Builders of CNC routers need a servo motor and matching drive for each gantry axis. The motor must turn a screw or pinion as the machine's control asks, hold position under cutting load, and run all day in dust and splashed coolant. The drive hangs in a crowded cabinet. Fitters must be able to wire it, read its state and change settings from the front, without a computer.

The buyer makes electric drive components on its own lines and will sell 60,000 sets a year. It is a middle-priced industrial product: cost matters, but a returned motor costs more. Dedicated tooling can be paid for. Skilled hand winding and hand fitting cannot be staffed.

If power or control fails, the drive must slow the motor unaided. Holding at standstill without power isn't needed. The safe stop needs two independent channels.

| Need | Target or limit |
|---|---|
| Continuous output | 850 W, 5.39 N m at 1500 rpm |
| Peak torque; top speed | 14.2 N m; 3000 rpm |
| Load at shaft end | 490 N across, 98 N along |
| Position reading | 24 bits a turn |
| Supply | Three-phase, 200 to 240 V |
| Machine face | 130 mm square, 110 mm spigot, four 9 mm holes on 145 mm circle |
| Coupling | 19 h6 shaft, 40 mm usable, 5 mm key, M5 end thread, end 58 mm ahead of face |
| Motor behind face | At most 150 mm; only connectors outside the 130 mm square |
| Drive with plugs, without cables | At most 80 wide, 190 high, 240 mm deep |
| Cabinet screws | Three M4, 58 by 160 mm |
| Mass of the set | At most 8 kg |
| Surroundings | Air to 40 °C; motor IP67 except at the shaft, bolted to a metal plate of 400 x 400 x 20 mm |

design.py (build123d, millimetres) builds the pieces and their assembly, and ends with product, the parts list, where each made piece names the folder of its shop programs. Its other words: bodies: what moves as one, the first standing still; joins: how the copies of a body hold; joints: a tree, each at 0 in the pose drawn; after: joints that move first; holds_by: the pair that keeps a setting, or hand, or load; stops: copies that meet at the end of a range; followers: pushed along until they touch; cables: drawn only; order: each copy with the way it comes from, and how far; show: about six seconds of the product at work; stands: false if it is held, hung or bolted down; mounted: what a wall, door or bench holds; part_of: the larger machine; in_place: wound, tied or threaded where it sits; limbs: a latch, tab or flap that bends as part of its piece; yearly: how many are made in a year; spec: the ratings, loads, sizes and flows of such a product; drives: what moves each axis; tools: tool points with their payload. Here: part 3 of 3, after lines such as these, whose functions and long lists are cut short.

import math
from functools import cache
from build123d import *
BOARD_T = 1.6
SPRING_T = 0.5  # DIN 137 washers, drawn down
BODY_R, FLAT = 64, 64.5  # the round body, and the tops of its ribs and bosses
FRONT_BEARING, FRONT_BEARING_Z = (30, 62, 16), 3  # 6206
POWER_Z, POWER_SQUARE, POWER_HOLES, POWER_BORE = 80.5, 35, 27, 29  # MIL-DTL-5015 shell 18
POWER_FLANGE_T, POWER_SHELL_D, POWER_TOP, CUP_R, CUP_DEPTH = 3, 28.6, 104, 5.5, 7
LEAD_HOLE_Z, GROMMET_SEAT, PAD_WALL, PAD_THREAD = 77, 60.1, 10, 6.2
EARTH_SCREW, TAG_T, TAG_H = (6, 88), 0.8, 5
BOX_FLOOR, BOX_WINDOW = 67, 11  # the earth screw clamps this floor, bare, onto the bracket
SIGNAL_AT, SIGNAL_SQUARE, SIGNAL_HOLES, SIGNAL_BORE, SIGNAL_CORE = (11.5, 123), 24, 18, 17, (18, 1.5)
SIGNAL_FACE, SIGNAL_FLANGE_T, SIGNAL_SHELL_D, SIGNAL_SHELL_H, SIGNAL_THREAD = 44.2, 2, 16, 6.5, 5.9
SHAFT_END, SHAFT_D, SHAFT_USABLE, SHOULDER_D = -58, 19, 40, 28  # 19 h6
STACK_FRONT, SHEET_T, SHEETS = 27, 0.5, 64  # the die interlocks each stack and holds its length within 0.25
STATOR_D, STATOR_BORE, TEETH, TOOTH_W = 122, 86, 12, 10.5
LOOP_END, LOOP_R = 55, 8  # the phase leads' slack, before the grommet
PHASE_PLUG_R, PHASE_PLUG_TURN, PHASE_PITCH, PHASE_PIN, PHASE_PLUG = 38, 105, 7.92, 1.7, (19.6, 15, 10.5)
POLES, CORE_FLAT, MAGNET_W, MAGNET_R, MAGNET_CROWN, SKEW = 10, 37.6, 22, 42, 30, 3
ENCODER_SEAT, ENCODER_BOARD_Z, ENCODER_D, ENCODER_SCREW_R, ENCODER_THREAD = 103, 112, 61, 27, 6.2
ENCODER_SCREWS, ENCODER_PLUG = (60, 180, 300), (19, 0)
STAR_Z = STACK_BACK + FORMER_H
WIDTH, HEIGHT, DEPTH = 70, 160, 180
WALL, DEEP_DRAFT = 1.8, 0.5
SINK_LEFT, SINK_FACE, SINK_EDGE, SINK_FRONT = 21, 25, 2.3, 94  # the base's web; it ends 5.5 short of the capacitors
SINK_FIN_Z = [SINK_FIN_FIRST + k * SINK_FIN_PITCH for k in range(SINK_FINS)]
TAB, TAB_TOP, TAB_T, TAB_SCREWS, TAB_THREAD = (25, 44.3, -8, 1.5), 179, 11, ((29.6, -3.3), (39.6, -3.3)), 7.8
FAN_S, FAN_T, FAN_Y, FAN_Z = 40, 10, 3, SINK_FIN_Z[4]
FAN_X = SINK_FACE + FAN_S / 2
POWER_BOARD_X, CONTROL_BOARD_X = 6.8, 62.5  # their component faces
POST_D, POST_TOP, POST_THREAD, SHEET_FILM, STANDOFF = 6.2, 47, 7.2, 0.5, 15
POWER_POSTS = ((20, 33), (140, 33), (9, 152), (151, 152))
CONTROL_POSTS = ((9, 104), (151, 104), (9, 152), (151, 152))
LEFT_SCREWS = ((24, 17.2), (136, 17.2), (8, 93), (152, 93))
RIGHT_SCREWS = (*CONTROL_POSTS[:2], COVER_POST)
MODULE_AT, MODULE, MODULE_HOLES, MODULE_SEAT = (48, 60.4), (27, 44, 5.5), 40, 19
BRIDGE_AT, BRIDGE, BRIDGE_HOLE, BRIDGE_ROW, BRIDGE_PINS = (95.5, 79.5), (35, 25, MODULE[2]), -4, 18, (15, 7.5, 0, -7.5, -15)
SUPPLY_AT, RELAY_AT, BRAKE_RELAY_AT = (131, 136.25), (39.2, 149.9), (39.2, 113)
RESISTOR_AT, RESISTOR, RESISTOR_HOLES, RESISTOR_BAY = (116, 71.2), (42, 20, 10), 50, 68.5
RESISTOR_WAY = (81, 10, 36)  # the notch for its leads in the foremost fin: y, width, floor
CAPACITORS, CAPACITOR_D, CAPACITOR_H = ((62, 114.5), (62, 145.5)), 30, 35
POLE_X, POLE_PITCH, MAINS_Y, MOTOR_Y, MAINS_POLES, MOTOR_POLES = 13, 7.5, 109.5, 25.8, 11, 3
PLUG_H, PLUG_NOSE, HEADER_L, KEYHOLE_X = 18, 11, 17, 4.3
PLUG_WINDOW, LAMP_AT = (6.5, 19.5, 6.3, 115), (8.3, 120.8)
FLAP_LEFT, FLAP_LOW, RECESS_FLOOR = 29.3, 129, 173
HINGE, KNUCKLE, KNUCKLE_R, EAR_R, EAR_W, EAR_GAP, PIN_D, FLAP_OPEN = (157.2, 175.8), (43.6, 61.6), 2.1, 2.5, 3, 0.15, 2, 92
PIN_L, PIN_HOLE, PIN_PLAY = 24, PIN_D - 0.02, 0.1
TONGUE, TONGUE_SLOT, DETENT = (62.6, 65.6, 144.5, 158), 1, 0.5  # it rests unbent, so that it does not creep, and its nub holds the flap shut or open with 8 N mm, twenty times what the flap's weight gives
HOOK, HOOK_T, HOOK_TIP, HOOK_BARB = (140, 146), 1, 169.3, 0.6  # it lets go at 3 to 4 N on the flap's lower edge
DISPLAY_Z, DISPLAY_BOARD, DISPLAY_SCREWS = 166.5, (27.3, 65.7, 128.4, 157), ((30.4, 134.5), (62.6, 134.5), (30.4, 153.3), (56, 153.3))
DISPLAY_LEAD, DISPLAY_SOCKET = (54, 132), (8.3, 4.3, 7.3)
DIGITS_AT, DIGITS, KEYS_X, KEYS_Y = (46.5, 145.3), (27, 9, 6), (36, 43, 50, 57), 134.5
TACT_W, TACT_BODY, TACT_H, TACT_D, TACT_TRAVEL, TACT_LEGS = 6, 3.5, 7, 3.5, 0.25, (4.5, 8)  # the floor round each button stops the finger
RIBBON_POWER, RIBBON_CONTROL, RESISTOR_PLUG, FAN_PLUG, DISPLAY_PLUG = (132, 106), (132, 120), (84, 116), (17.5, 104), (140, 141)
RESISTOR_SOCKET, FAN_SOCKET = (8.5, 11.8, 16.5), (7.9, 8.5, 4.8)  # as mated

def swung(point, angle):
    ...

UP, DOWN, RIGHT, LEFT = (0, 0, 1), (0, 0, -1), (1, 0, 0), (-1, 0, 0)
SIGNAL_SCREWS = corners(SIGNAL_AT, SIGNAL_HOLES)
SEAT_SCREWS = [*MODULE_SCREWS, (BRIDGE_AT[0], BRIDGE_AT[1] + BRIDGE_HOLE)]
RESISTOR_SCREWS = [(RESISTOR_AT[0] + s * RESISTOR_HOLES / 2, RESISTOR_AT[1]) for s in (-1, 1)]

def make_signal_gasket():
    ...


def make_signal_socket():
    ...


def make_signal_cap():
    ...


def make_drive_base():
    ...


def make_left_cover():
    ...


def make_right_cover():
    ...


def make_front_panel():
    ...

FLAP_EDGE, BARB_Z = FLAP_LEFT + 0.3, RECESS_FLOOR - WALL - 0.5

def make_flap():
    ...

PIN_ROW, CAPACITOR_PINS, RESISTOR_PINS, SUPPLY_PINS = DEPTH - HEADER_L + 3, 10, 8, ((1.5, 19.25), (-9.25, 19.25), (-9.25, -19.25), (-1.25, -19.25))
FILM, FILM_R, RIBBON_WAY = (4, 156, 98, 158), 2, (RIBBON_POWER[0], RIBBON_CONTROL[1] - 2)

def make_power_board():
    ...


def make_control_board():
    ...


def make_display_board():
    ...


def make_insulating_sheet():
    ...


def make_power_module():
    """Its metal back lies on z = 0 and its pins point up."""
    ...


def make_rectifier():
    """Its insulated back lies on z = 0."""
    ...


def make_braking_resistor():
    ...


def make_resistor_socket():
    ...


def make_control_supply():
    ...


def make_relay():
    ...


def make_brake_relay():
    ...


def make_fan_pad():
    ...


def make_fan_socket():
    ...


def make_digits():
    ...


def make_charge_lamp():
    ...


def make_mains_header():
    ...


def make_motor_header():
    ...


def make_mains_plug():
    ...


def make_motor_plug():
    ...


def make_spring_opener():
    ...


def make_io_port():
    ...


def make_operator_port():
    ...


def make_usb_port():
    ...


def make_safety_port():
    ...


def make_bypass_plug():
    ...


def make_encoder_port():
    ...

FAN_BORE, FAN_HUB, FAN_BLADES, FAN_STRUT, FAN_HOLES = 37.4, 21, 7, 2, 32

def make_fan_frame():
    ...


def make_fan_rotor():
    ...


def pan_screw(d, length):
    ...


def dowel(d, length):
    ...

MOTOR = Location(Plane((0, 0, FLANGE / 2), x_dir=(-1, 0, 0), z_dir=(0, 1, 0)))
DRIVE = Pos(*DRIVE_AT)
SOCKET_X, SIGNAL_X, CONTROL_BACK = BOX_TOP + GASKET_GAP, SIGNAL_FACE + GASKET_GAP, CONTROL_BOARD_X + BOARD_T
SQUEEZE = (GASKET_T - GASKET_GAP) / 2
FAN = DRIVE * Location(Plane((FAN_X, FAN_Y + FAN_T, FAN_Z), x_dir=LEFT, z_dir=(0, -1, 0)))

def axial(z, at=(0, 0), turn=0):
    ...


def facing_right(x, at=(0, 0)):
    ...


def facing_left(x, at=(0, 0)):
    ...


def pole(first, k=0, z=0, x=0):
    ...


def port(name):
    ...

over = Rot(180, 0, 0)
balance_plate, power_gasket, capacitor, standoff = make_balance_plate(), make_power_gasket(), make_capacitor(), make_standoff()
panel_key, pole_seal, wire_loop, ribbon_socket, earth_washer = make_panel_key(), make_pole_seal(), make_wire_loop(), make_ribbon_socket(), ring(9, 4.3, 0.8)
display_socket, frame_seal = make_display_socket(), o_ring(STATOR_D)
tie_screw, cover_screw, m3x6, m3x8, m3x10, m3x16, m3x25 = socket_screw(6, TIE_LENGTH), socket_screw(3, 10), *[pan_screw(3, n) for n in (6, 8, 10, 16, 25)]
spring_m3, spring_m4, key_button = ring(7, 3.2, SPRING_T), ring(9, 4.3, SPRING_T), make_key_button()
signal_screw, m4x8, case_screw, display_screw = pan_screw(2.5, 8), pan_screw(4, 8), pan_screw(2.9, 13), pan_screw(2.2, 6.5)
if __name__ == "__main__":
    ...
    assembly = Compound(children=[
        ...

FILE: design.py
        MOTOR * facing_right(BOX_FLOOR + TAG_T, EARTH_SCREW) * spring_m4,  # Spring washer M4-1
        MOTOR * facing_right(BOX_FLOOR + TAG_T + SPRING_T, EARTH_SCREW) * pan_screw(4, 10),  # Earth screw-1
        MOTOR * facing_right(SIGNAL_FACE - SQUEEZE, SIGNAL_AT) * make_signal_gasket(),  # Signal gasket-1
        MOTOR * facing_right(SIGNAL_X, SIGNAL_AT) * make_signal_socket(),  # Signal socket-1
        MOTOR * facing_right(SIGNAL_X + SIGNAL_FLANGE_T, SIGNAL_AT) * make_signal_cap(),  # Signal cap-1
        *[MOTOR * facing_right(SIGNAL_X + SIGNAL_FLANGE_T, at) * signal_screw for at in SIGNAL_SCREWS],  # Signal socket screw
        DRIVE * make_drive_base(),  # Drive base-1
        DRIVE * make_left_cover(),  # Left cover-1
        DRIVE * make_right_cover(),  # Right cover-1
        DRIVE * make_front_panel(),  # Front panel-1
        DRIVE * make_flap(),  # Flap-1
        DRIVE * facing_right(sum(KNUCKLE) / 2 - PIN_L / 2, HINGE) * dowel(PIN_D, PIN_L),  # Hinge pin-1
        *[DRIVE * facing_right(SINK_FACE, at) * case_screw for at in LEFT_SCREWS],  # Left cover screw
        *[DRIVE * facing_right(CONTROL_BACK + WALL, at) * m3x8 for at in RIGHT_SCREWS],  # Right cover screw
        *[DRIVE * Pos(*at, TAB_TOP) * earth_washer for at in TAB_SCREWS],  # Earth washer
        *[DRIVE * Pos(*at, TAB_TOP + 0.8) * spring_m4 for at in TAB_SCREWS],  # Spring washer M4
        *[DRIVE * Pos(*at, TAB_TOP + 0.8 + SPRING_T) * m4x8 for at in TAB_SCREWS],  # Earth terminal screw
        FAN * make_fan_frame(),  # Fan frame-1
        FAN * make_fan_rotor(),  # Fan rotor-1
        DRIVE * facing_right(FAN_X + FAN_S / 2, (FAN_Y + FAN_T / 2, FAN_Z)) * make_fan_pad(),  # Fan pad-1
        DRIVE * facing_right(SINK_FACE, RESISTOR_AT) * make_braking_resistor(),  # Braking resistor-1
        *[DRIVE * facing_right(SINK_FACE + 1.5, at) * spring_m3 for at in RESISTOR_SCREWS],  # Spring washer M3
        *[DRIVE * facing_right(SINK_FACE + 1.5 + SPRING_T, at) * m3x6 for at in RESISTOR_SCREWS],  # Resistor screw
        DRIVE * facing_left(MODULE_SEAT, MODULE_AT) * make_power_module(),  # Power module-1
        DRIVE * facing_left(MODULE_SEAT, BRIDGE_AT) * make_rectifier(),  # Rectifier-1
        *[DRIVE * facing_left(MODULE_SEAT - MODULE[2], at) * spring_m3 for at in SEAT_SCREWS],  # Spring washer M3
        *[DRIVE * facing_left(MODULE_SEAT - MODULE[2] - SPRING_T, at) * m3x10 for at in SEAT_SCREWS],  # Module screw
        DRIVE * facing_right(POWER_BOARD_X - BOARD_T) * make_power_board(),  # Power board-1
        *[DRIVE * facing_left(POWER_BOARD_X - BOARD_T, at) * m3x8 for at in POWER_POSTS],  # Power board screw
        *[DRIVE * facing_right(POWER_BOARD_X, at) * capacitor for at in CAPACITORS],  # Bus capacitor
        DRIVE * facing_right(POWER_BOARD_X, (LAMP_AT[1], DEPTH - WALL - 0.4)) * make_charge_lamp(),  # Charge lamp-1
        DRIVE * facing_right(POWER_BOARD_X, SUPPLY_AT) * make_control_supply(),  # Control supply-1
        DRIVE * facing_right(POWER_BOARD_X, RELAY_AT) * make_relay(),  # Relay-1
        DRIVE * facing_right(POWER_BOARD_X, BRAKE_RELAY_AT) * make_brake_relay(),  # Brake relay-1
        DRIVE * facing_right(POWER_BOARD_X, RESISTOR_PLUG) * make_resistor_socket(),  # Resistor socket-1
        DRIVE * facing_right(POWER_BOARD_X, RIBBON_POWER) * ribbon_socket,  # Ribbon socket-1
        pole(MAINS_Y) * make_mains_header(),  # Mains header-1
        pole(MOTOR_Y) * make_motor_header(),  # Motor header-1
        pole(MAINS_Y) * make_mains_plug(),  # Mains plug-1
        pole(MOTOR_Y) * make_motor_plug(),  # Motor plug-1
        *[pole(MAINS_Y, k, PLUG_H, 1.5) * pole_seal for k in (5, 10)],  # Pole seal
        *[pole(MAINS_Y, k, PLUG_H) * wire_loop for k in (6.5, 8.5)],  # Wire loop
        pole(MAINS_Y, 0, PLUG_H, KEYHOLE_X) * make_spring_opener(),  # Spring opener-1
        DRIVE * facing_right(POST_TOP) * make_insulating_sheet(),  # Insulating sheet-1
        *[DRIVE * facing_right(POST_TOP + SHEET_FILM, at) * standoff for at in CONTROL_POSTS],  # Standoff
        DRIVE * facing_left(CONTROL_BACK) * make_control_board(),  # Control board-1
        *[DRIVE * facing_right(CONTROL_BACK, at) * m3x6 for at in CONTROL_POSTS[2:]],  # Control board screw
        DRIVE * facing_left(CONTROL_BOARD_X, RIBBON_CONTROL) * Rot(0, 0, 180) * ribbon_socket,  # Ribbon socket-2
        DRIVE * facing_left(CONTROL_BOARD_X, FAN_PLUG) * make_fan_socket(),  # Fan socket-1
        DRIVE * facing_left(CONTROL_BOARD_X, DISPLAY_PLUG) * display_socket,  # Display socket-1
        port("operator") * make_operator_port(),  # Operator port-1
        port("usb") * make_usb_port(),  # USB port-1
        port("io") * make_io_port(),  # IO port-1
        port("safety") * make_safety_port(),  # Safety port-1
        port("safety") * make_bypass_plug(),  # Bypass plug-1
        port("encoder") * make_encoder_port(),  # Encoder port-1
        DRIVE * Pos(0, 0, DISPLAY_Z - BOARD_T) * make_display_board(),  # Display board-1
        DRIVE * Pos(*DISPLAY_LEAD, DISPLAY_Z - BOARD_T) * over * display_socket,  # Display socket-2
        DRIVE * Pos(*DIGITS_AT, DISPLAY_Z) * make_digits(),  # Digits-1
        *[DRIVE * Pos(x, KEYS_Y, DISPLAY_Z) * Rot(0, 0, 90) * panel_key for x in KEYS_X],  # Panel key
        *[DRIVE * Pos(x, KEYS_Y, DISPLAY_Z) * Rot(0, 0, 90) * key_button for x in KEYS_X],  # Key button
        *[DRIVE * Pos(*at, DISPLAY_Z - BOARD_T) * over * display_screw for at in DISPLAY_SCREWS],  # Display screw
    ])


def each(name, last, first=1):
    return [f"{name}-{k}" for k in range(first, last + 1)]


def put(copies, way, travel):
    return {"put": [copies] if isinstance(copies, str) else copies, "from": list(way), "travel": travel}


def made(name, material, finish, **more):
    return {name: {"folder": name.lower().replace(" ", "_"), "material": material, "finish": finish, **more}}


def bought(name, what, finish=None, material=None, grams=None, **more):
    facts = {"bought": what, "finish": finish, "material": material, "grams": grams, **more}
    return {name: {key: value for key, value in facts.items() if value is not None}}


def spot(place, point):
    return [round(v, 2) for v in (place * Pos(*point)).position]


def heading(place, way):
    return [round(v, 4) for v in (Location((0, 0, 0), place.orientation) * Pos(*way)).position]


def cable(d, finish, place, *points):
    """A lead through (point, direction) pairs in the motor's or the drive's coordinates."""
    return {"d": d, "finish": finish, "through": [["frame", spot(place, at), heading(place, way)] for at, way in points]}


def phase_lead(s):
    """A phase lead's way from its plug, round the bearing's boss, through a loop and the grommet to its cup. The loop is the slack for plugging it with the bracket 35 off its seat."""
    z, aside = LEAD_HOLE_Z + (-0.7 if s else 1.5), 1.3 * s
    plug = (*swung((PHASE_PLUG_R + s * PHASE_PITCH, -PHASE_PLUG[1]), PHASE_PLUG_TURN), STAR_Z + BOARD_T + PHASE_PLUG[2] / 2), (*swung((0, -1), PHASE_PLUG_TURN), 0)
    arc = (*swung((PHASE_PLUG_R + 4 * s, 0), 45), z), (1, -1, 0)
    loop = [((LOOP_END - i * LOOP_R - aside * v, aside * u - j * LOOP_R, z), (u, v, 0)) for i, j, u, v in ((3, 1, 0, -1), (2, 2, 1, 0), (1, 1, 0, 1), (0, 0, 1, 0))]
    return plug, arc, *loop, ((FLAT, aside, z), RIGHT), ((CUP_X, s * CUP_R, POWER_Z - CUP_R * (s == 0)), RIGHT)


REARWARD, FORWARD = (0, 1, 0), (0, -1, 0)
CUP_X = SOCKET_X - CUP_DEPTH
FOUR_CORES = (("red plastic", -3), ("black plastic", -1), ("blue plastic", 1), ("white plastic", 3))  # supply, return and two signals
ROTOR_SHEETS, STATOR_SHEETS, MAGNETS = each("Rotor lamination", SHEETS), each("Stator lamination", TEETH * SHEETS), each("Magnet", 2 * POLES)
STACKS = [STATOR_SHEETS[k * SHEETS:(k + 1) * SHEETS] for k in range(TEETH)]
SIGNAL_PORTS = ["Operator port-1", "USB port-1", "IO port-1", "Safety port-1", "Encoder port-1"]
ON_POWER_BOARD = ["Bus capacitor-1", "Bus capacitor-2", "Control supply-1", "Relay-1", "Brake relay-1", "Charge lamp-1", "Resistor socket-1", "Ribbon socket-1", "Mains header-1", "Motor header-1"]
ON_CONTROL_BOARD = [*SIGNAL_PORTS, "Ribbon socket-2", "Fan socket-1", "Display socket-1"]
ON_DISPLAY_BOARD = ["Digits-1", *each("Panel key", 4)]
FRONT_BEARING_NAME, REAR_BEARING_NAME, FAN_NAME = "ball bearing 6206-2RS, 30 x 62 x 16", "ball bearing 6204-2RS, 20 x 47 x 14", "brushless fan motor with impeller, 40 x 40 x 10, 5 V 0.75 W, 11 m3/h, with tacho lead"
TACT_NAME = "tactile switch 6 x 6 x 7, surface mount, 1.6 N"


def wound_tooth(k):
    return {"group": f"tooth {k + 1}", "steps": [
        {"put": STACKS[k][:1]}, *[put(copy, REARWARD, 2) for copy in STACKS[k][1:]], put(each("Slot liner", 2 * k + 2, 2 * k + 1), REARWARD, 35),
        put(f"Coil former-{k + 1}", FORWARD, 20), put(f"Coil former-{TEETH + k + 1}", REARWARD, 20), {"put": [f"Coil-{k + 1}"], "in_place": "wound"}]}


product = {
    "name": "850 W AC servo motor with its single-axis drive",
    "yearly": 60000,
    "pieces": {
        **made("Front bracket", "aluminium A380", "black paint"),  # the mounting face and spigot are masked and stay bright
        **made("Frame", "aluminium 6063-T6", "black paint"),
        **made("Rear bracket", "aluminium A380", "black paint"),
        **made("Encoder cover", "aluminium A380", "black paint"),
        **made("Connector box", "aluminium A380", "black paint"),
        **made("Bearing retainer", "steel DC01", "zinc steel"),
        **made("Shaft", "steel C45", "bright steel"),
        **made("Balance plate", "stainless steel 304", "stainless steel"),
        **made("Rotor lamination", "electrical steel M400-50A", "grey steel"),
        **made("Stator lamination", "electrical steel M400-50A", "grey steel"),
        **made("Coil former", "PBT-GF30 V0", "#d9cf8f plastic"),
        **made("Connection board", "FR4", "green plastic"),
        **made("Encoder hub", "aluminium 6061-T6", "aluminium"),
        **made("Encoder base", "PBT-GF30 V0", "black plastic"),
        **made("Encoder board", "FR4", "green plastic"),
        **made("Drive base", "aluminium A380", "aluminium"),
        **made("Left cover", "PC-ABS V0", "#d8d0c4 plastic"),
        **made("Right cover", "PC-ABS V0", "#d8d0c4 plastic"),
        **made("Front panel", "PC-ABS V0", "#d8d0c4 plastic"),
        **made("Flap", "PC V0", "#26262c plastic"),  # smoked, so that the digits shine through; drawn opaque
        **made("Insulating sheet", "PC V0", "#e6e6e0 plastic"),
        **made("Power board", "FR4", "green plastic"),
        **made("Control board", "FR4", "green plastic"),
        **made("Display board", "FR4", "green plastic"),
        **bought("Tie screw", "ISO4762 M6x25", "zinc steel"),  # this and the motor's other outer screws come with a locking patch
        **bought("Cover screw", "ISO4762 M3x10", "zinc steel"),
        **bought("Retainer screw", "ISO7045 M3x8"),
        **bought("Hub screw", "ISO7045 M3x8"),
        **bought("Encoder screw", "ISO7045 M3x16"),
        **bought("Power socket screw", "ISO7045 M3x25", "zinc steel"),
        **bought("Signal socket screw", "ISO7045 M2.5x8", "zinc steel"),
        **bought("Earth screw", "ISO7045 M4x10"),
        **bought("Left cover screw", "TAPPING 2.9x13"),
        **bought("Right cover screw", "ISO7045 M3x8", "zinc steel"),
        **bought("Earth washer", "ISO7089 M4", "zinc steel"),
        **bought("Earth terminal screw", "ISO7045 M4x8", "zinc steel"),
        **bought("Spring washer M3", "DIN137 M3"),  # both sizes come captive on their screws
        **bought("Spring washer M4", "DIN137 M4", "zinc steel"),
        **bought("Resistor screw", "ISO7045 M3x6"),
        **bought("Module screw", "ISO7045 M3x10"),
        **bought("Power board screw", "ISO7045 M3x8"),
        **bought("Control board screw", "ISO7045 M3x6"),

        **bought("Display screw", "TAPPING 2.2x6.5"),
        **bought("Hinge pin", "hinge pin 2 x 24, knurled in the middle", "stainless steel", "stainless steel 303", 0.6),  # the knurl stands 0.1 proud; drawn plain
        **bought("Stator dowel", "ISO2338 4x6"),
        **bought("Frame seal", "ORING 122x1.5", material="rubber NBR"),
        **bought("Cover seal", "ORING 71x1.5", material="rubber NBR"),
        **bought("Creep ring", "ORING 47x1.5", material="rubber FKM"),
        **bought("Shaft seal", "rubber-covered shaft seal 28 x 46 x 5 with one sprung lip, made to order", "black rubber", "rubber NBR", 9),
        **bought("Front bearing outer ring", FRONT_BEARING_NAME, "bright steel", "bearing steel", 140),
        **bought("Front bearing inner ring", FRONT_BEARING_NAME, "bright steel", "bearing steel", 60),
        **bought("Rear bearing outer ring", REAR_BEARING_NAME, "bright steel", "bearing steel", 76),
        **bought("Rear bearing inner ring", REAR_BEARING_NAME, "bright steel", "bearing steel", 30),
        **bought("Wave washer", "wave spring washer for bearing 6204, 46.6 x 39.2 x 0.7, 3.7 high when free, 180 +-30 N at 2.2", "bright steel", "spring steel", 2.7, flexible=True),
        **bought("Circlip", "shaft circlip DIN 471 30 x 1.5, groove 28.6 x 1.6", "blackened spring steel", "spring steel", 3.2, flexible=True),
        **bought("Key", "parallel key DIN6885 A 5 x 5 x 25, steel C45", "bright steel", "steel C45", 4.7),
        **bought("Magnet", "sintered NdFeB magnet N42SH, loaf section 22 x 4.4 x 16, nickel plated", "nickel", "NdFeB", 9.8),
        **bought("Rotor tape", "glass-fibre banding tape 0.2 mm, epoxy cured", "#c9b98a plastic", "glass fibre", 3),
        **bought("Coil", "enamelled copper winding wire 0.95 mm, class 180, 42 turns", "copper", "copper", 32),  # the wound stator is dipped in varnish and baked; the varnish isn't drawn
        **bought("Slot liner", "aramid slot insulation paper 0.18 mm, class 220, creased", "#e8dfc4 plastic", "aramid paper", 0.2),
        **bought("Phase socket", "side-entry 3-pin board socket with its keyed, latching plug, 7.92 mm pitch, 600 V 15 A, 150 C", "white plastic", "PA6", 3),
        **bought("Code disc", "reflective glass code disc 39 x 12 x 1, absolute track and 512 periods", "chrome", "glass", 2.7),
        **bought("Encoder lead socket", "JST GH 6-pin board socket with its keyed plug", "white plastic", "PA6", 0.4),
        **bought("Power gasket", "flange gasket for MIL-DTL-5015 shell 18, 1 mm", "black rubber", "rubber NBR", 0.6),
        **bought("Signal gasket", "flange gasket for CM10 receptacle, 1 mm", "black rubber", "rubber NBR", 0.4),
        **bought("Power socket", "box receptacle MS3102A18-10P, 4 pins, 500 V 23 A", "black paint", "aluminium", 32),  # its 1 1/8-18 UNEF thread is drawn plain
        **bought("Signal socket", "encoder receptacle CM10-R10P, 10 pins", "black paint", "zinc", 14),
        **bought("Power cap", "vinyl dust cap 28.6 x 25.5", "black plastic", "soft PVC", 8),
        **bought("Signal cap", "vinyl dust cap 16 x 10", "black plastic", "soft PVC", 2),
        **bought("Grommet", "quick-fit silicone grommet with a conical lip, 12 mm hole, bore 8, 3 mm wall", "black rubber", "silicone rubber", 0.8),
        **bought("Earth tag", "right-angle ring terminal 1.5 mm2, M4", "tin", "copper", 0.8),
        **bought("Fan frame", FAN_NAME, "black plastic", "pbt, glass-filled", 9.9),
        **bought("Fan rotor", FAN_NAME, "dark grey plastic", "pbt, glass-filled, on a steel ring magnet", 6.8),
        **bought("Fan pad", "self-adhesive EPDM foam pad 36 x 9 x 4.5", "black rubber", "foam", 0.2),
        **bought("Braking resistor", "cased wirewound resistor 40 ohm 40 W with a 180 C thermal fuse for 400 V DC, on sleeved leads", "aluminium", "aluminium", 28),
        **bought("Rectifier", "three-phase bridge rectifier GUO40-08NO1, 800 V 40 A, insulated, 35 x 25 x 5.5", "black plastic", "epoxy", 8.5),  # on thermal grease
        **bought("Power module", "IGBT power module with gate drivers, bootstrap diodes, short-circuit trip and temperature output, 600 V 30 A, 44 x 27 x 5.5", "black plastic", "epoxy", 15),  # on thermal grease; only the pins in use are drawn
        **bought("Bus capacitor", "snap-in electrolytic capacitor 470 uF 400 V, 30 x 35", "#1c2a6b plastic", "aluminium", 38),  # bedded in silicone on the board; not drawn
        **bought("Control supply", "encapsulated converter IRM-10-5, 200 V to 5 V 2 A", "black plastic", "epoxy", 40),
        **bought("Relay", "power relay G5Q-1, 12 V coil, 250 V 10 A on its make contact", "black plastic", "PBT", 6.5),
        **bought("Brake relay", "power relay RT314012, 12 V coil, changeover contact 250 V 16 A", "#d9822b plastic", "PBT", 14),
        **bought("Charge lamp", "red LED 3 mm in a right-angle holder", "#3a0d0d plastic", "PA6", 0.3),
        **bought("Resistor socket", "JST VH 2-pin board socket with its keyed plug, 10 A", "white plastic", "PA6", 1.5),
        **bought("Ribbon socket", "box header 2 x 10, 2 mm pitch, with its keyed ribbon plug", "black plastic", "PBT", 2.5),
        **bought("Fan socket", "JST PH 3-pin side-entry board socket with its keyed plug", "white plastic", "PA6", 0.4),
        **bought("Display socket", "JST GH 4-pin board socket with its keyed plug", "white plastic", "PA6", 0.4),
        **bought("Mains header", "power header JST J-FAT 11 poles, 7.5 mm, 600 V 15 A", "black plastic", "PBT", 16),
        **bought("Motor header", "power header JST J-FAT 3 poles, 7.5 mm, 600 V 15 A", "black plastic", "PBT", 5),
        **bought("Mains plug", "spring-clamp plug JST J-FAT 11 poles, 7.5 mm, 600 V 15 A", "#2e2e30 plastic", "PBT", 36),
        **bought("Motor plug", "spring-clamp plug JST J-FAT 3 poles, 7.5 mm, 600 V 15 A", "#2e2e30 plastic", "PBT", 10),
        **bought("Pole seal", "self-adhesive polyester blanking label 10 x 7", "#66686c plastic", "PET", 0.02),
        **bought("Wire loop", "insulated jumper wire 2.5 mm2, 600 V", "black plastic", "copper wire in pvc", 1.6),
        **bought("Spring opener", "spring opener JST J-FAT-OT", "white plastic", "acetal (POM)", 0.6),
        **bought("Standoff", "male-female hexagon standoff M3 x 15 + 6, 5.5 across flats, brass", "brass", "brass", 3.1,
                 threads=[{"male": True, "d": 3, "pitch": 0.5, "from": [0, 0, 0], "to": [0, 0, -6]}, {"male": False, "d": 3, "pitch": 0.5, "from": [0, 0, STANDOFF], "to": [0, 0, STANDOFF - 6]}]),
        **bought("Operator port", "half-pitch socket HDR-EC14, 14 pins, right angle", "nickel", "steel", 3, inside="black plastic"),
        **bought("USB port", "USB mini-B socket, right angle", "nickel", "steel", 1, inside="black plastic"),
        **bought("IO port", "mini D ribbon socket MDR 10250, 50 pins, right angle", "nickel", "zinc", 14, inside="black plastic"),
        **bought("Safety port", "industrial mini I/O socket, 8 pins, right angle", "black plastic", "PBT", 1.5),
        **bought("Bypass plug", "industrial mini I/O safety jumper plug, 8 pins", "#4c4c4e plastic", "PBT", 1),
        **bought("Encoder port", "shielded 6-pin encoder socket 3E106, right angle", "nickel", "steel", 3, inside="black plastic"),
        **bought("Digits", "five-digit seven-segment LED display, 5 mm, red", "#401010 plastic", "epoxy", 2),
        **bought("Panel key", TACT_NAME, "black plastic", "pa6", 0.25),
        **bought("Key button", TACT_NAME, "grey plastic", "pom", 0.058),
    },
    "bodies": {
        "frame": [],
        "rotor": ["Shaft-1", "Key-1", "Circlip-1", "Front bearing inner ring-1", "Rear bearing inner ring-1", *each("Balance plate", 2), *ROTOR_SHEETS, *MAGNETS, "Rotor tape-1", "Encoder hub-1", "Code disc-1", "Hub screw-1"],
        "flap": ["Flap-1"],
        "fan": ["Fan rotor-1"],
        **{f"key {k}": [copy] for k, copy in enumerate(each("Key button", 4), 1)},
    },
    "joins": [
        *[[copy, "Shaft-1", "press"] for copy in ("Key-1", "Front bearing inner ring-1", "Rear bearing inner ring-1", *each("Balance plate", 2), *ROTOR_SHEETS)],
        *[[copy, ROTOR_SHEETS[SHEETS // 4 + k // POLES * SHEETS // 2], "glue"] for k, copy in enumerate(MAGNETS)],
        *[["Rotor tape-1", copy, "glue"] for copy in MAGNETS],
        ["Code disc-1", "Encoder hub-1", "glue"],
        ["Hub screw-1", "Shaft-1", "glue"],  # thread locker, here and on the next two lines
        *[[copy, "Front bracket-1", "glue"] for copy in each("Retainer screw", 3)],
        *[[copy, "Rear bracket-1", "glue"] for copy in each("Encoder screw", 3)],
        # The stator is shrunk in, with the frame at 180 C, on a film of epoxy that holds to 180 C. The shrink is gone at 85 C; the bond then bears 1.5 MPa across it and 0.02 MPa of shear at 14.2 N m, and carries the heat.
        *[[stack[SHEETS // 2], "Frame-1", "glue"] for stack in STACKS],
        *[[a, b, "glue"] for stack in STACKS for a, b in zip(stack, stack[1:])],  # baked varnish
        ["Stator dowel-1", "Frame-1", "press"],  # set in sealant
        *[[f"Coil-{k % TEETH + 1}", copy, "tie"] for k, copy in enumerate(each("Coil former", 2 * TEETH))],
        *[[copy, "Connection board-1", "solder"] for copy in each("Coil", TEETH)],
        ["Phase socket-1", "Connection board-1", "solder"],
        ["Encoder lead socket-1", "Encoder board-1", "solder"],
        ["Power cap-1", "Power socket-1", "press"],
        ["Signal cap-1", "Signal socket-1", "press"],
        *[[copy, "Power board-1", "solder"] for copy in (*ON_POWER_BOARD, "Power module-1", "Rectifier-1")],
        *[[copy, "Control board-1", "solder"] for copy in ON_CONTROL_BOARD],
        *[[copy, "Display board-1", "solder"] for copy in (*ON_DISPLAY_BOARD, "Display socket-2")],
        ["Fan pad-1", "Fan frame-1", "glue"],
        ["Front panel-1", "Left cover-1", "snap"],
        ["Front panel-1", "Right cover-1", "snap"],
        ["Grommet-1", "Rear bracket-1", "snap"],
        ["Shaft seal-1", "Front bracket-1", "press"],
        ["Hinge pin-1", "Front panel-1", "press"],
        ["Mains plug-1", "Mains header-1", "press"],  # these three plugs are held by their contacts and a latch
        ["Motor plug-1", "Motor header-1", "press"],
        ["Bypass plug-1", "Safety port-1", "press"],
        ["Spring opener-1", "Mains plug-1", "press"],
        *[[copy, "Mains plug-1", "press"] for copy in each("Wire loop", 2)],  # gripped by the plug's spring clamps
        *[[copy, "Mains plug-1", "glue"] for copy in each("Pole seal", 2)],
    ],
    "joints": [
        {"name": "shaft", "type": "hinge", "on": "frame", "moves": "rotor", "at": spot(MOTOR, (0, 0, FRONT_BEARING_Z)), "axis": list(FORWARD)},
        {"name": "fan", "type": "hinge", "on": "frame", "moves": "fan", "at": spot(FAN, (0, 0, 0)), "axis": list(FORWARD)},
        {"name": "flap", "type": "hinge", "on": "frame", "moves": "flap", "at": spot(DRIVE, (sum(KNUCKLE) / 2, *HINGE)), "axis": list(LEFT), "range": [0, FLAP_OPEN], "holds_by": ["Flap-1", "Front panel-1"]},
        *[{"name": f"key {k}", "type": "slide", "on": "frame", "moves": f"key {k}", "at": spot(DRIVE, (x, KEYS_Y, DISPLAY_Z + TACT_H)), "axis": list(DOWN), "range": [0, TACT_TRAVEL], "after": {"flap": 90}}
          for k, x in enumerate(KEYS_X, 1)],
    ],
    "limbs": [
        {"name": "detent", "of": "Front panel-1", "box": [[TONGUE[0] - 0.3, TONGUE[2], RECESS_FLOOR - WALL - 0.1], [TONGUE[1] + 0.3, TONGUE[3] + 0.1, HINGE[1]]],
         "at": spot(DRIVE, (sum(TONGUE[:2]) / 2, TONGUE[2], RECESS_FLOOR - WALL / 2)), "axis": list(LEFT), "range": [0, 4]},
        {"name": "hook", "of": "Flap-1", "box": [[FLAP_EDGE - 1, HOOK[0] - 0.5, HOOK_TIP - 0.5], [FLAP_EDGE + HOOK_T + 0.5, HOOK[1] + 0.5, DEPTH - WALL - 0.1]],
         "at": spot(DRIVE, (FLAP_EDGE + HOOK_T / 2, sum(HOOK) / 2, DEPTH - WALL)), "axis": list(FORWARD), "range": [0, 6]},
    ],
    "followers": [{"joint": "detent", "between": ["detent", "Flap-1"], "toward": -1}, {"joint": "hook", "between": ["hook", "Front panel-1"], "toward": -1}],
    "stops": [{"joint": "flap", "at": angle, "between": ["Flap-1", "Front panel-1"]} for angle in (0, FLAP_OPEN)],
    # Ten poles and 4 x 42 turns a phase give 0.86 N m an ampere when hot: 5.39 N m within the rated 6.9 A, and 14.2 N m at 17 A. At 3000 rpm the back EMF is 171 V of the 200.
    "drives": [
        {"joint": "shaft", "by": ["Coil-1", "Magnet-1"], "rated": 5.39, "peak": 14.2, "speed": 18000, "brake": False},
        {"joint": "fan", "by": ["Fan frame-1", "Fan rotor-1"], "rated": 0.0002, "peak": 0.0004, "speed": 36000},
    ],
    "tools": [{"on": "Shaft-1", "at": spot(MOTOR, (0, 0, SHAFT_END)), "payload_kg": 50}],
    # Mains: three phases 200 V 5.7 A at L1, L2, L3 of the mains plug, each through a 10 A fuse that breaks 1500 A, to the rectifier on the heat sink; a varistor lies across the 283 V bus.
    # Bus: the power module makes U, V, W (7.6 A, 17 A peak) for the motor plug; the brake switch feeds the resistor through its two leads, its thermal fuse and the loop B2-B3.
    # Trips: a shunt in each side of the bus shuts the module off at 42 to 46 A without the processor. That also watches the three phase currents, the bus, the brake switch, the module's heat and the fan's tacho.
    # Control supply: 200 V at L1C, L2C, through a 1 A fuse, gives 5 V 2 A, which the ribbon takes to the control board. From that a converter with reinforced insulation makes 15 V 133 mA, of which gates, relays and isolators take about 120 mA.
    # 5 V: the fan (0.15 A) through its lead, the encoder (0.15 A) through the encoder port, with its RS-485 pair, and a converter for +-12 V 42 mA, which feeds the references' amplifiers and the bypass plug (16 mA).
    # 3.3 V: the display (0.05 A) through its lead.
    # Stop: one input of the safety port frees the upper gates and the other the lower, each through a buffer and an isolator of its own, while 24 V feeds it. On a stop, or if the ribbon or a supply fails,
    # the brake relay drops and joins U and V through 15 ohm 20 W: 9.3 A from 3000 rpm. There is no holding brake.
    # Earth: the power socket's fourth pin goes to the screw that clamps box and bracket; the shells of the signal ports go to the base through the two front standoffs.
    # The machine's own power and encoder cables join drive and motor; the set is sold without them, so the leads end at the sockets.
    # Each lead ends in a keyed plug. Those of fan and resistor are plugged in the open; the others have a loop that lets them be plugged before the piece goes home.
    "cables": [
        *[cable(2.2, colour, MOTOR, *phase_lead(s)) for colour, s in (("blue plastic", -1), ("red plastic", 0), ("white plastic", 1))],
        cable(2, "green plastic", MOTOR, ((BOX_FLOOR + TAG_H, 0, POWER_Z + CUP_R), RIGHT), ((75, -7, 88.5), (0, -1, -0.3)), ((73, -11.5, POWER_Z), DOWN), ((71, 0, 69), REARWARD), ((69.5, 11.5, 77), UP),
              ((72.5, 6, 83.5), (0.3, -1, 0.4)), ((CUP_X, 0, POWER_Z + CUP_R), RIGHT)),
        *[cable(0.9, colour, MOTOR, ((ENCODER_PLUG[0], ENCODER_PLUG[1] + u, ENCODER_BOARD_Z + BOARD_T + 5), UP), ((10, u - 6, 128), (-1, -0.4, 0)), ((-8, u - 10, 128), LEFT), ((u - 19, 1, 128), REARWARD),
                ((-8, SIGNAL_AT[0] - u, 127), RIGHT), ((SIGNAL_X - 5, SIGNAL_AT[0] - u, SIGNAL_AT[1]), RIGHT)) for colour, u in FOUR_CORES],
        *[cable(1.8, "white plastic", DRIVE, ((SINK_FACE + 7.5, RESISTOR_AT[0] - RESISTOR[0] / 2, RESISTOR_AT[1] + s * 7.5), FORWARD), *[((RESISTOR_WAY[2] + 5, RESISTOR_WAY[0] + s * 1.2, z), UP) for z in (SINK_FIN_Z[-1] - 1, 100)],
                ((POWER_BOARD_X + RESISTOR_SOCKET[2], RESISTOR_PLUG[0], RESISTOR_PLUG[1] + s * RESISTOR_PINS / 2), LEFT)) for s in (-1, 1)],
        *[cable(0.8, colour, DRIVE, *[((FAN_X + 0.8 * s, FAN_Y + FAN_T - 0.65, z), UP) for z in (FAN_Z + FAN_HUB / 2 - 1, FAN_Z + FAN_S / 2 + 1)],
                ((CONTROL_BOARD_X - FAN_SOCKET[2] / 2, FAN_PLUG[0] + 2 * s, FAN_PLUG[1] - FAN_SOCKET[1]), UP)) for colour, s in (("red plastic", 1), ("black plastic", 0), ("yellow plastic", -1))],
        cable(1, "grey plastic", DRIVE, *[((x, *RIBBON_POWER), RIGHT) for x in (POWER_BOARD_X + 9, SINK_FACE + 2)], ((33, RIBBON_WAY[0], 120), UP), ((37.5, RIBBON_WAY[0], 138), RIGHT), ((42, RIBBON_WAY[0], 126), DOWN),
              ((POST_TOP, *RIBBON_WAY), RIGHT), ((CONTROL_BOARD_X - 9, *RIBBON_CONTROL), RIGHT)),  # the ribbon's twenty cores, drawn as one of its thickness
        *[cable(0.8, colour, DRIVE, ((CONTROL_BOARD_X - DISPLAY_SOCKET[2], DISPLAY_PLUG[0] - 0.6 * u, DISPLAY_PLUG[1]), LEFT),
                *[((52 + 0.6 * u, y, z), way) for y, z, way in ((128, DISPLAY_PLUG[1], FORWARD), (100, 146, UP), (124, 151, REARWARD))],
                ((DISPLAY_LEAD[0] + 0.6 * u, DISPLAY_LEAD[1], DISPLAY_Z - BOARD_T - DISPLAY_SOCKET[2]), UP)) for colour, u in FOUR_CORES],
    ],
    "order": [
        {"put": ["Drive base-1"]},
        put(["Power module-1", "Rectifier-1"], LEFT, 12),
        put(each("Spring washer M3", 5, 3), LEFT, 15),
        put(each("Module screw", 3), LEFT, 15),
        put("Braking resistor-1", RIGHT, 50),
        put(each("Spring washer M3", 2), RIGHT, 50),
        put(each("Resistor screw", 2), RIGHT, 50),
        put(["Fan frame-1", "Fan rotor-1"], RIGHT, 50),
        put("Fan pad-1", RIGHT, 10),
        {"group": "power board", "steps": [{"put": ["Power board-1"]}, put(ON_POWER_BOARD, RIGHT, 10)]},
        put("@power board", LEFT, 45),
        put(each("Power board screw", 4), LEFT, 15),
        put("Left cover-1", LEFT, 25),
        put(each("Left cover screw", 4), RIGHT, 60),
        put("Insulating sheet-1", RIGHT, 25),
        put(each("Standoff", 4), RIGHT, 30),
        {"group": "control board", "steps": [{"put": ["Control board-1"]}, put(ON_CONTROL_BOARD, LEFT, 10)]},
        put("@control board", RIGHT, 20),
        put(each("Control board screw", 2), RIGHT, 15),
        put("Right cover-1", RIGHT, 60),
        put(each("Right cover screw", 3), RIGHT, 15),
        {"group": "display", "steps": [{"put": ["Display board-1"]}, put([*ON_DISPLAY_BOARD, *each("Key button", 4)], UP, 10), put("Display socket-2", DOWN, 10)]},
        {"group": "front", "steps": [{"put": ["Front panel-1"]}, put("@display", DOWN, 30), put(each("Display screw", 4), DOWN, 20), put("Flap-1", UP, 15), put("Hinge pin-1", RIGHT, 40)]},
        put("@front", UP, 35),
        put(["Mains plug-1", "Motor plug-1", "Bypass plug-1"], UP, 20),
        put([*each("Pole seal", 2), *each("Wire loop", 2), "Spring opener-1"], UP, 15),
        put(each("Earth washer", 2), UP, 5),
        put(each("Spring washer M4", 3, 2), UP, 5),
        put(each("Earth terminal screw", 2), UP, 10),
        {"group": "motor", "steps": [
            {"group": "rotor", "steps": [
                {"put": ["Shaft-1"]},
                *[put(copy, REARWARD, 90) for copy in ("Balance plate-1", *ROTOR_SHEETS, "Balance plate-2")],
                *[put(copy, heading(axial(0, turn=k * 360 / POLES + k // POLES * SKEW), RIGHT), 10) for k, copy in enumerate(MAGNETS)],
                {"put": ["Rotor tape-1"], "in_place": "wound"},
                put(["Rear bearing outer ring-1", "Rear bearing inner ring-1"], REARWARD, 35)]},
            {"group": "stator", "steps": [
                *[wound_tooth(k) for k in range(TEETH)],
                {"put": ["@tooth 1"]},
                *[put(f"@tooth {k}", REARWARD, 55) for k in range(2, TEETH + 1)],
                {"group": "connection board", "steps": [{"put": ["Connection board-1"]}, put("Phase socket-1", REARWARD, 5)]},
                put("@connection board", REARWARD, 5)]},
            {"group": "wound frame", "steps": [{"put": ["Frame-1"]}, put("@stator", REARWARD, 50), put("Stator dowel-1", LEFT, 10), put("Frame seal-1", FORWARD, 5), put("Frame seal-2", REARWARD, 10)]},
            {"group": "rear end", "steps": [  # the socket comes with its leads; their crimped ends go through the grommet and click into the phase plug
                {"put": ["Rear bracket-1"]},
                *[put(copy, LEFT, 25) for copy in ("Grommet-1", "Power gasket-1", "Connector box-1", "Earth tag-1", "Spring washer M4-1", "Earth screw-1", "Power gasket-2", "Power socket-1")],
                put(each("Power socket screw", 4), LEFT, 45),
                put("Wave washer-1", FORWARD, 35),
                put("Creep ring-1", FORWARD, 35)]},
            {"put": ["Front bracket-1"]},
            put(["Front bearing outer ring-1", "Front bearing inner ring-1"], REARWARD, 25),
            put("Bearing retainer-1", REARWARD, 10),
            put(each("Retainer screw", 3), REARWARD, 15),
            put("@rotor", REARWARD, 90),
            put("Circlip-1", FORWARD, 65),
            put("Shaft seal-1", FORWARD, 65),
            put("@wound frame", REARWARD, 95),
            put(each("Tie screw", 4), FORWARD, 35),
            put("@rear end", REARWARD, 50),
            put(each("Tie screw", 8, 5), REARWARD, 45),
            put("Encoder base-1", REARWARD, 15),
            *[put(copy, REARWARD, 15) for copy in ("Encoder hub-1", "Hub screw-1", "Code disc-1")],  # the disc is centred last, on the turning shaft
            {"group": "encoder board", "steps": [{"put": ["Encoder board-1"]}, put("Encoder lead socket-1", REARWARD, 5)]},
            put("@encoder board", REARWARD, 10),
            put(each("Encoder screw", 3), REARWARD, 25),
            put("Cover seal-1", REARWARD, 15),
            {"group": "cover", "steps": [{"put": ["Encoder cover-1"]}, put("Signal gasket-1", LEFT, 5), put("Signal socket-1", LEFT, 10), put(each("Signal socket screw", 4), LEFT, 20)]},
            put("@cover", REARWARD, 15),
            put(each("Cover screw", 4), REARWARD, 35),
            put(["Power cap-1", "Signal cap-1"], LEFT, 25),
            put("Key-1", (1, 0, 1), 10)]},
        put("@motor", LEFT, 40),
    ],
    "show": [
        {"move": {"flap": 90, "fan": 720}, "seconds": 1},
        {"move": {"key 2": TACT_TRAVEL, "fan": 900}, "seconds": 0.25},
        {"move": {"shaft": 720, "fan": 2160}, "seconds": 1.75, "steady": True},
        {"move": {"shaft": 450, "key 2": 0, "fan": 2880}, "seconds": 1},
        {"move": {"shaft": 0, "fan": 3600}, "seconds": 1},
        {"move": {"flap": 0, "fan": 4320}, "seconds": 1},
    ],
    "stands": False,
    "mounted": ["Front bracket-1", "Drive base-1"],  # the motor is bolted to the machine, and the drive to its cabinet
    "part_of": "CNC router",
    "spec": {
        "grams": 7100,
        "volts": 200,
        "watts": 1000,
        "mates": [["Front bracket-1", "PCD 145"]],
        "loads": [{"on": "Shaft-1", "newtons": 490, "way": list(DOWN), "at": spot(MOTOR, (0, 0, SHAFT_END))}, {"on": "Shaft-1", "newtons": 98, "way": list(REARWARD), "at": spot(MOTOR, (0, 0, SHAFT_END))}, {"joint": "shaft", "newton_metres": 14.2}],
    },
}
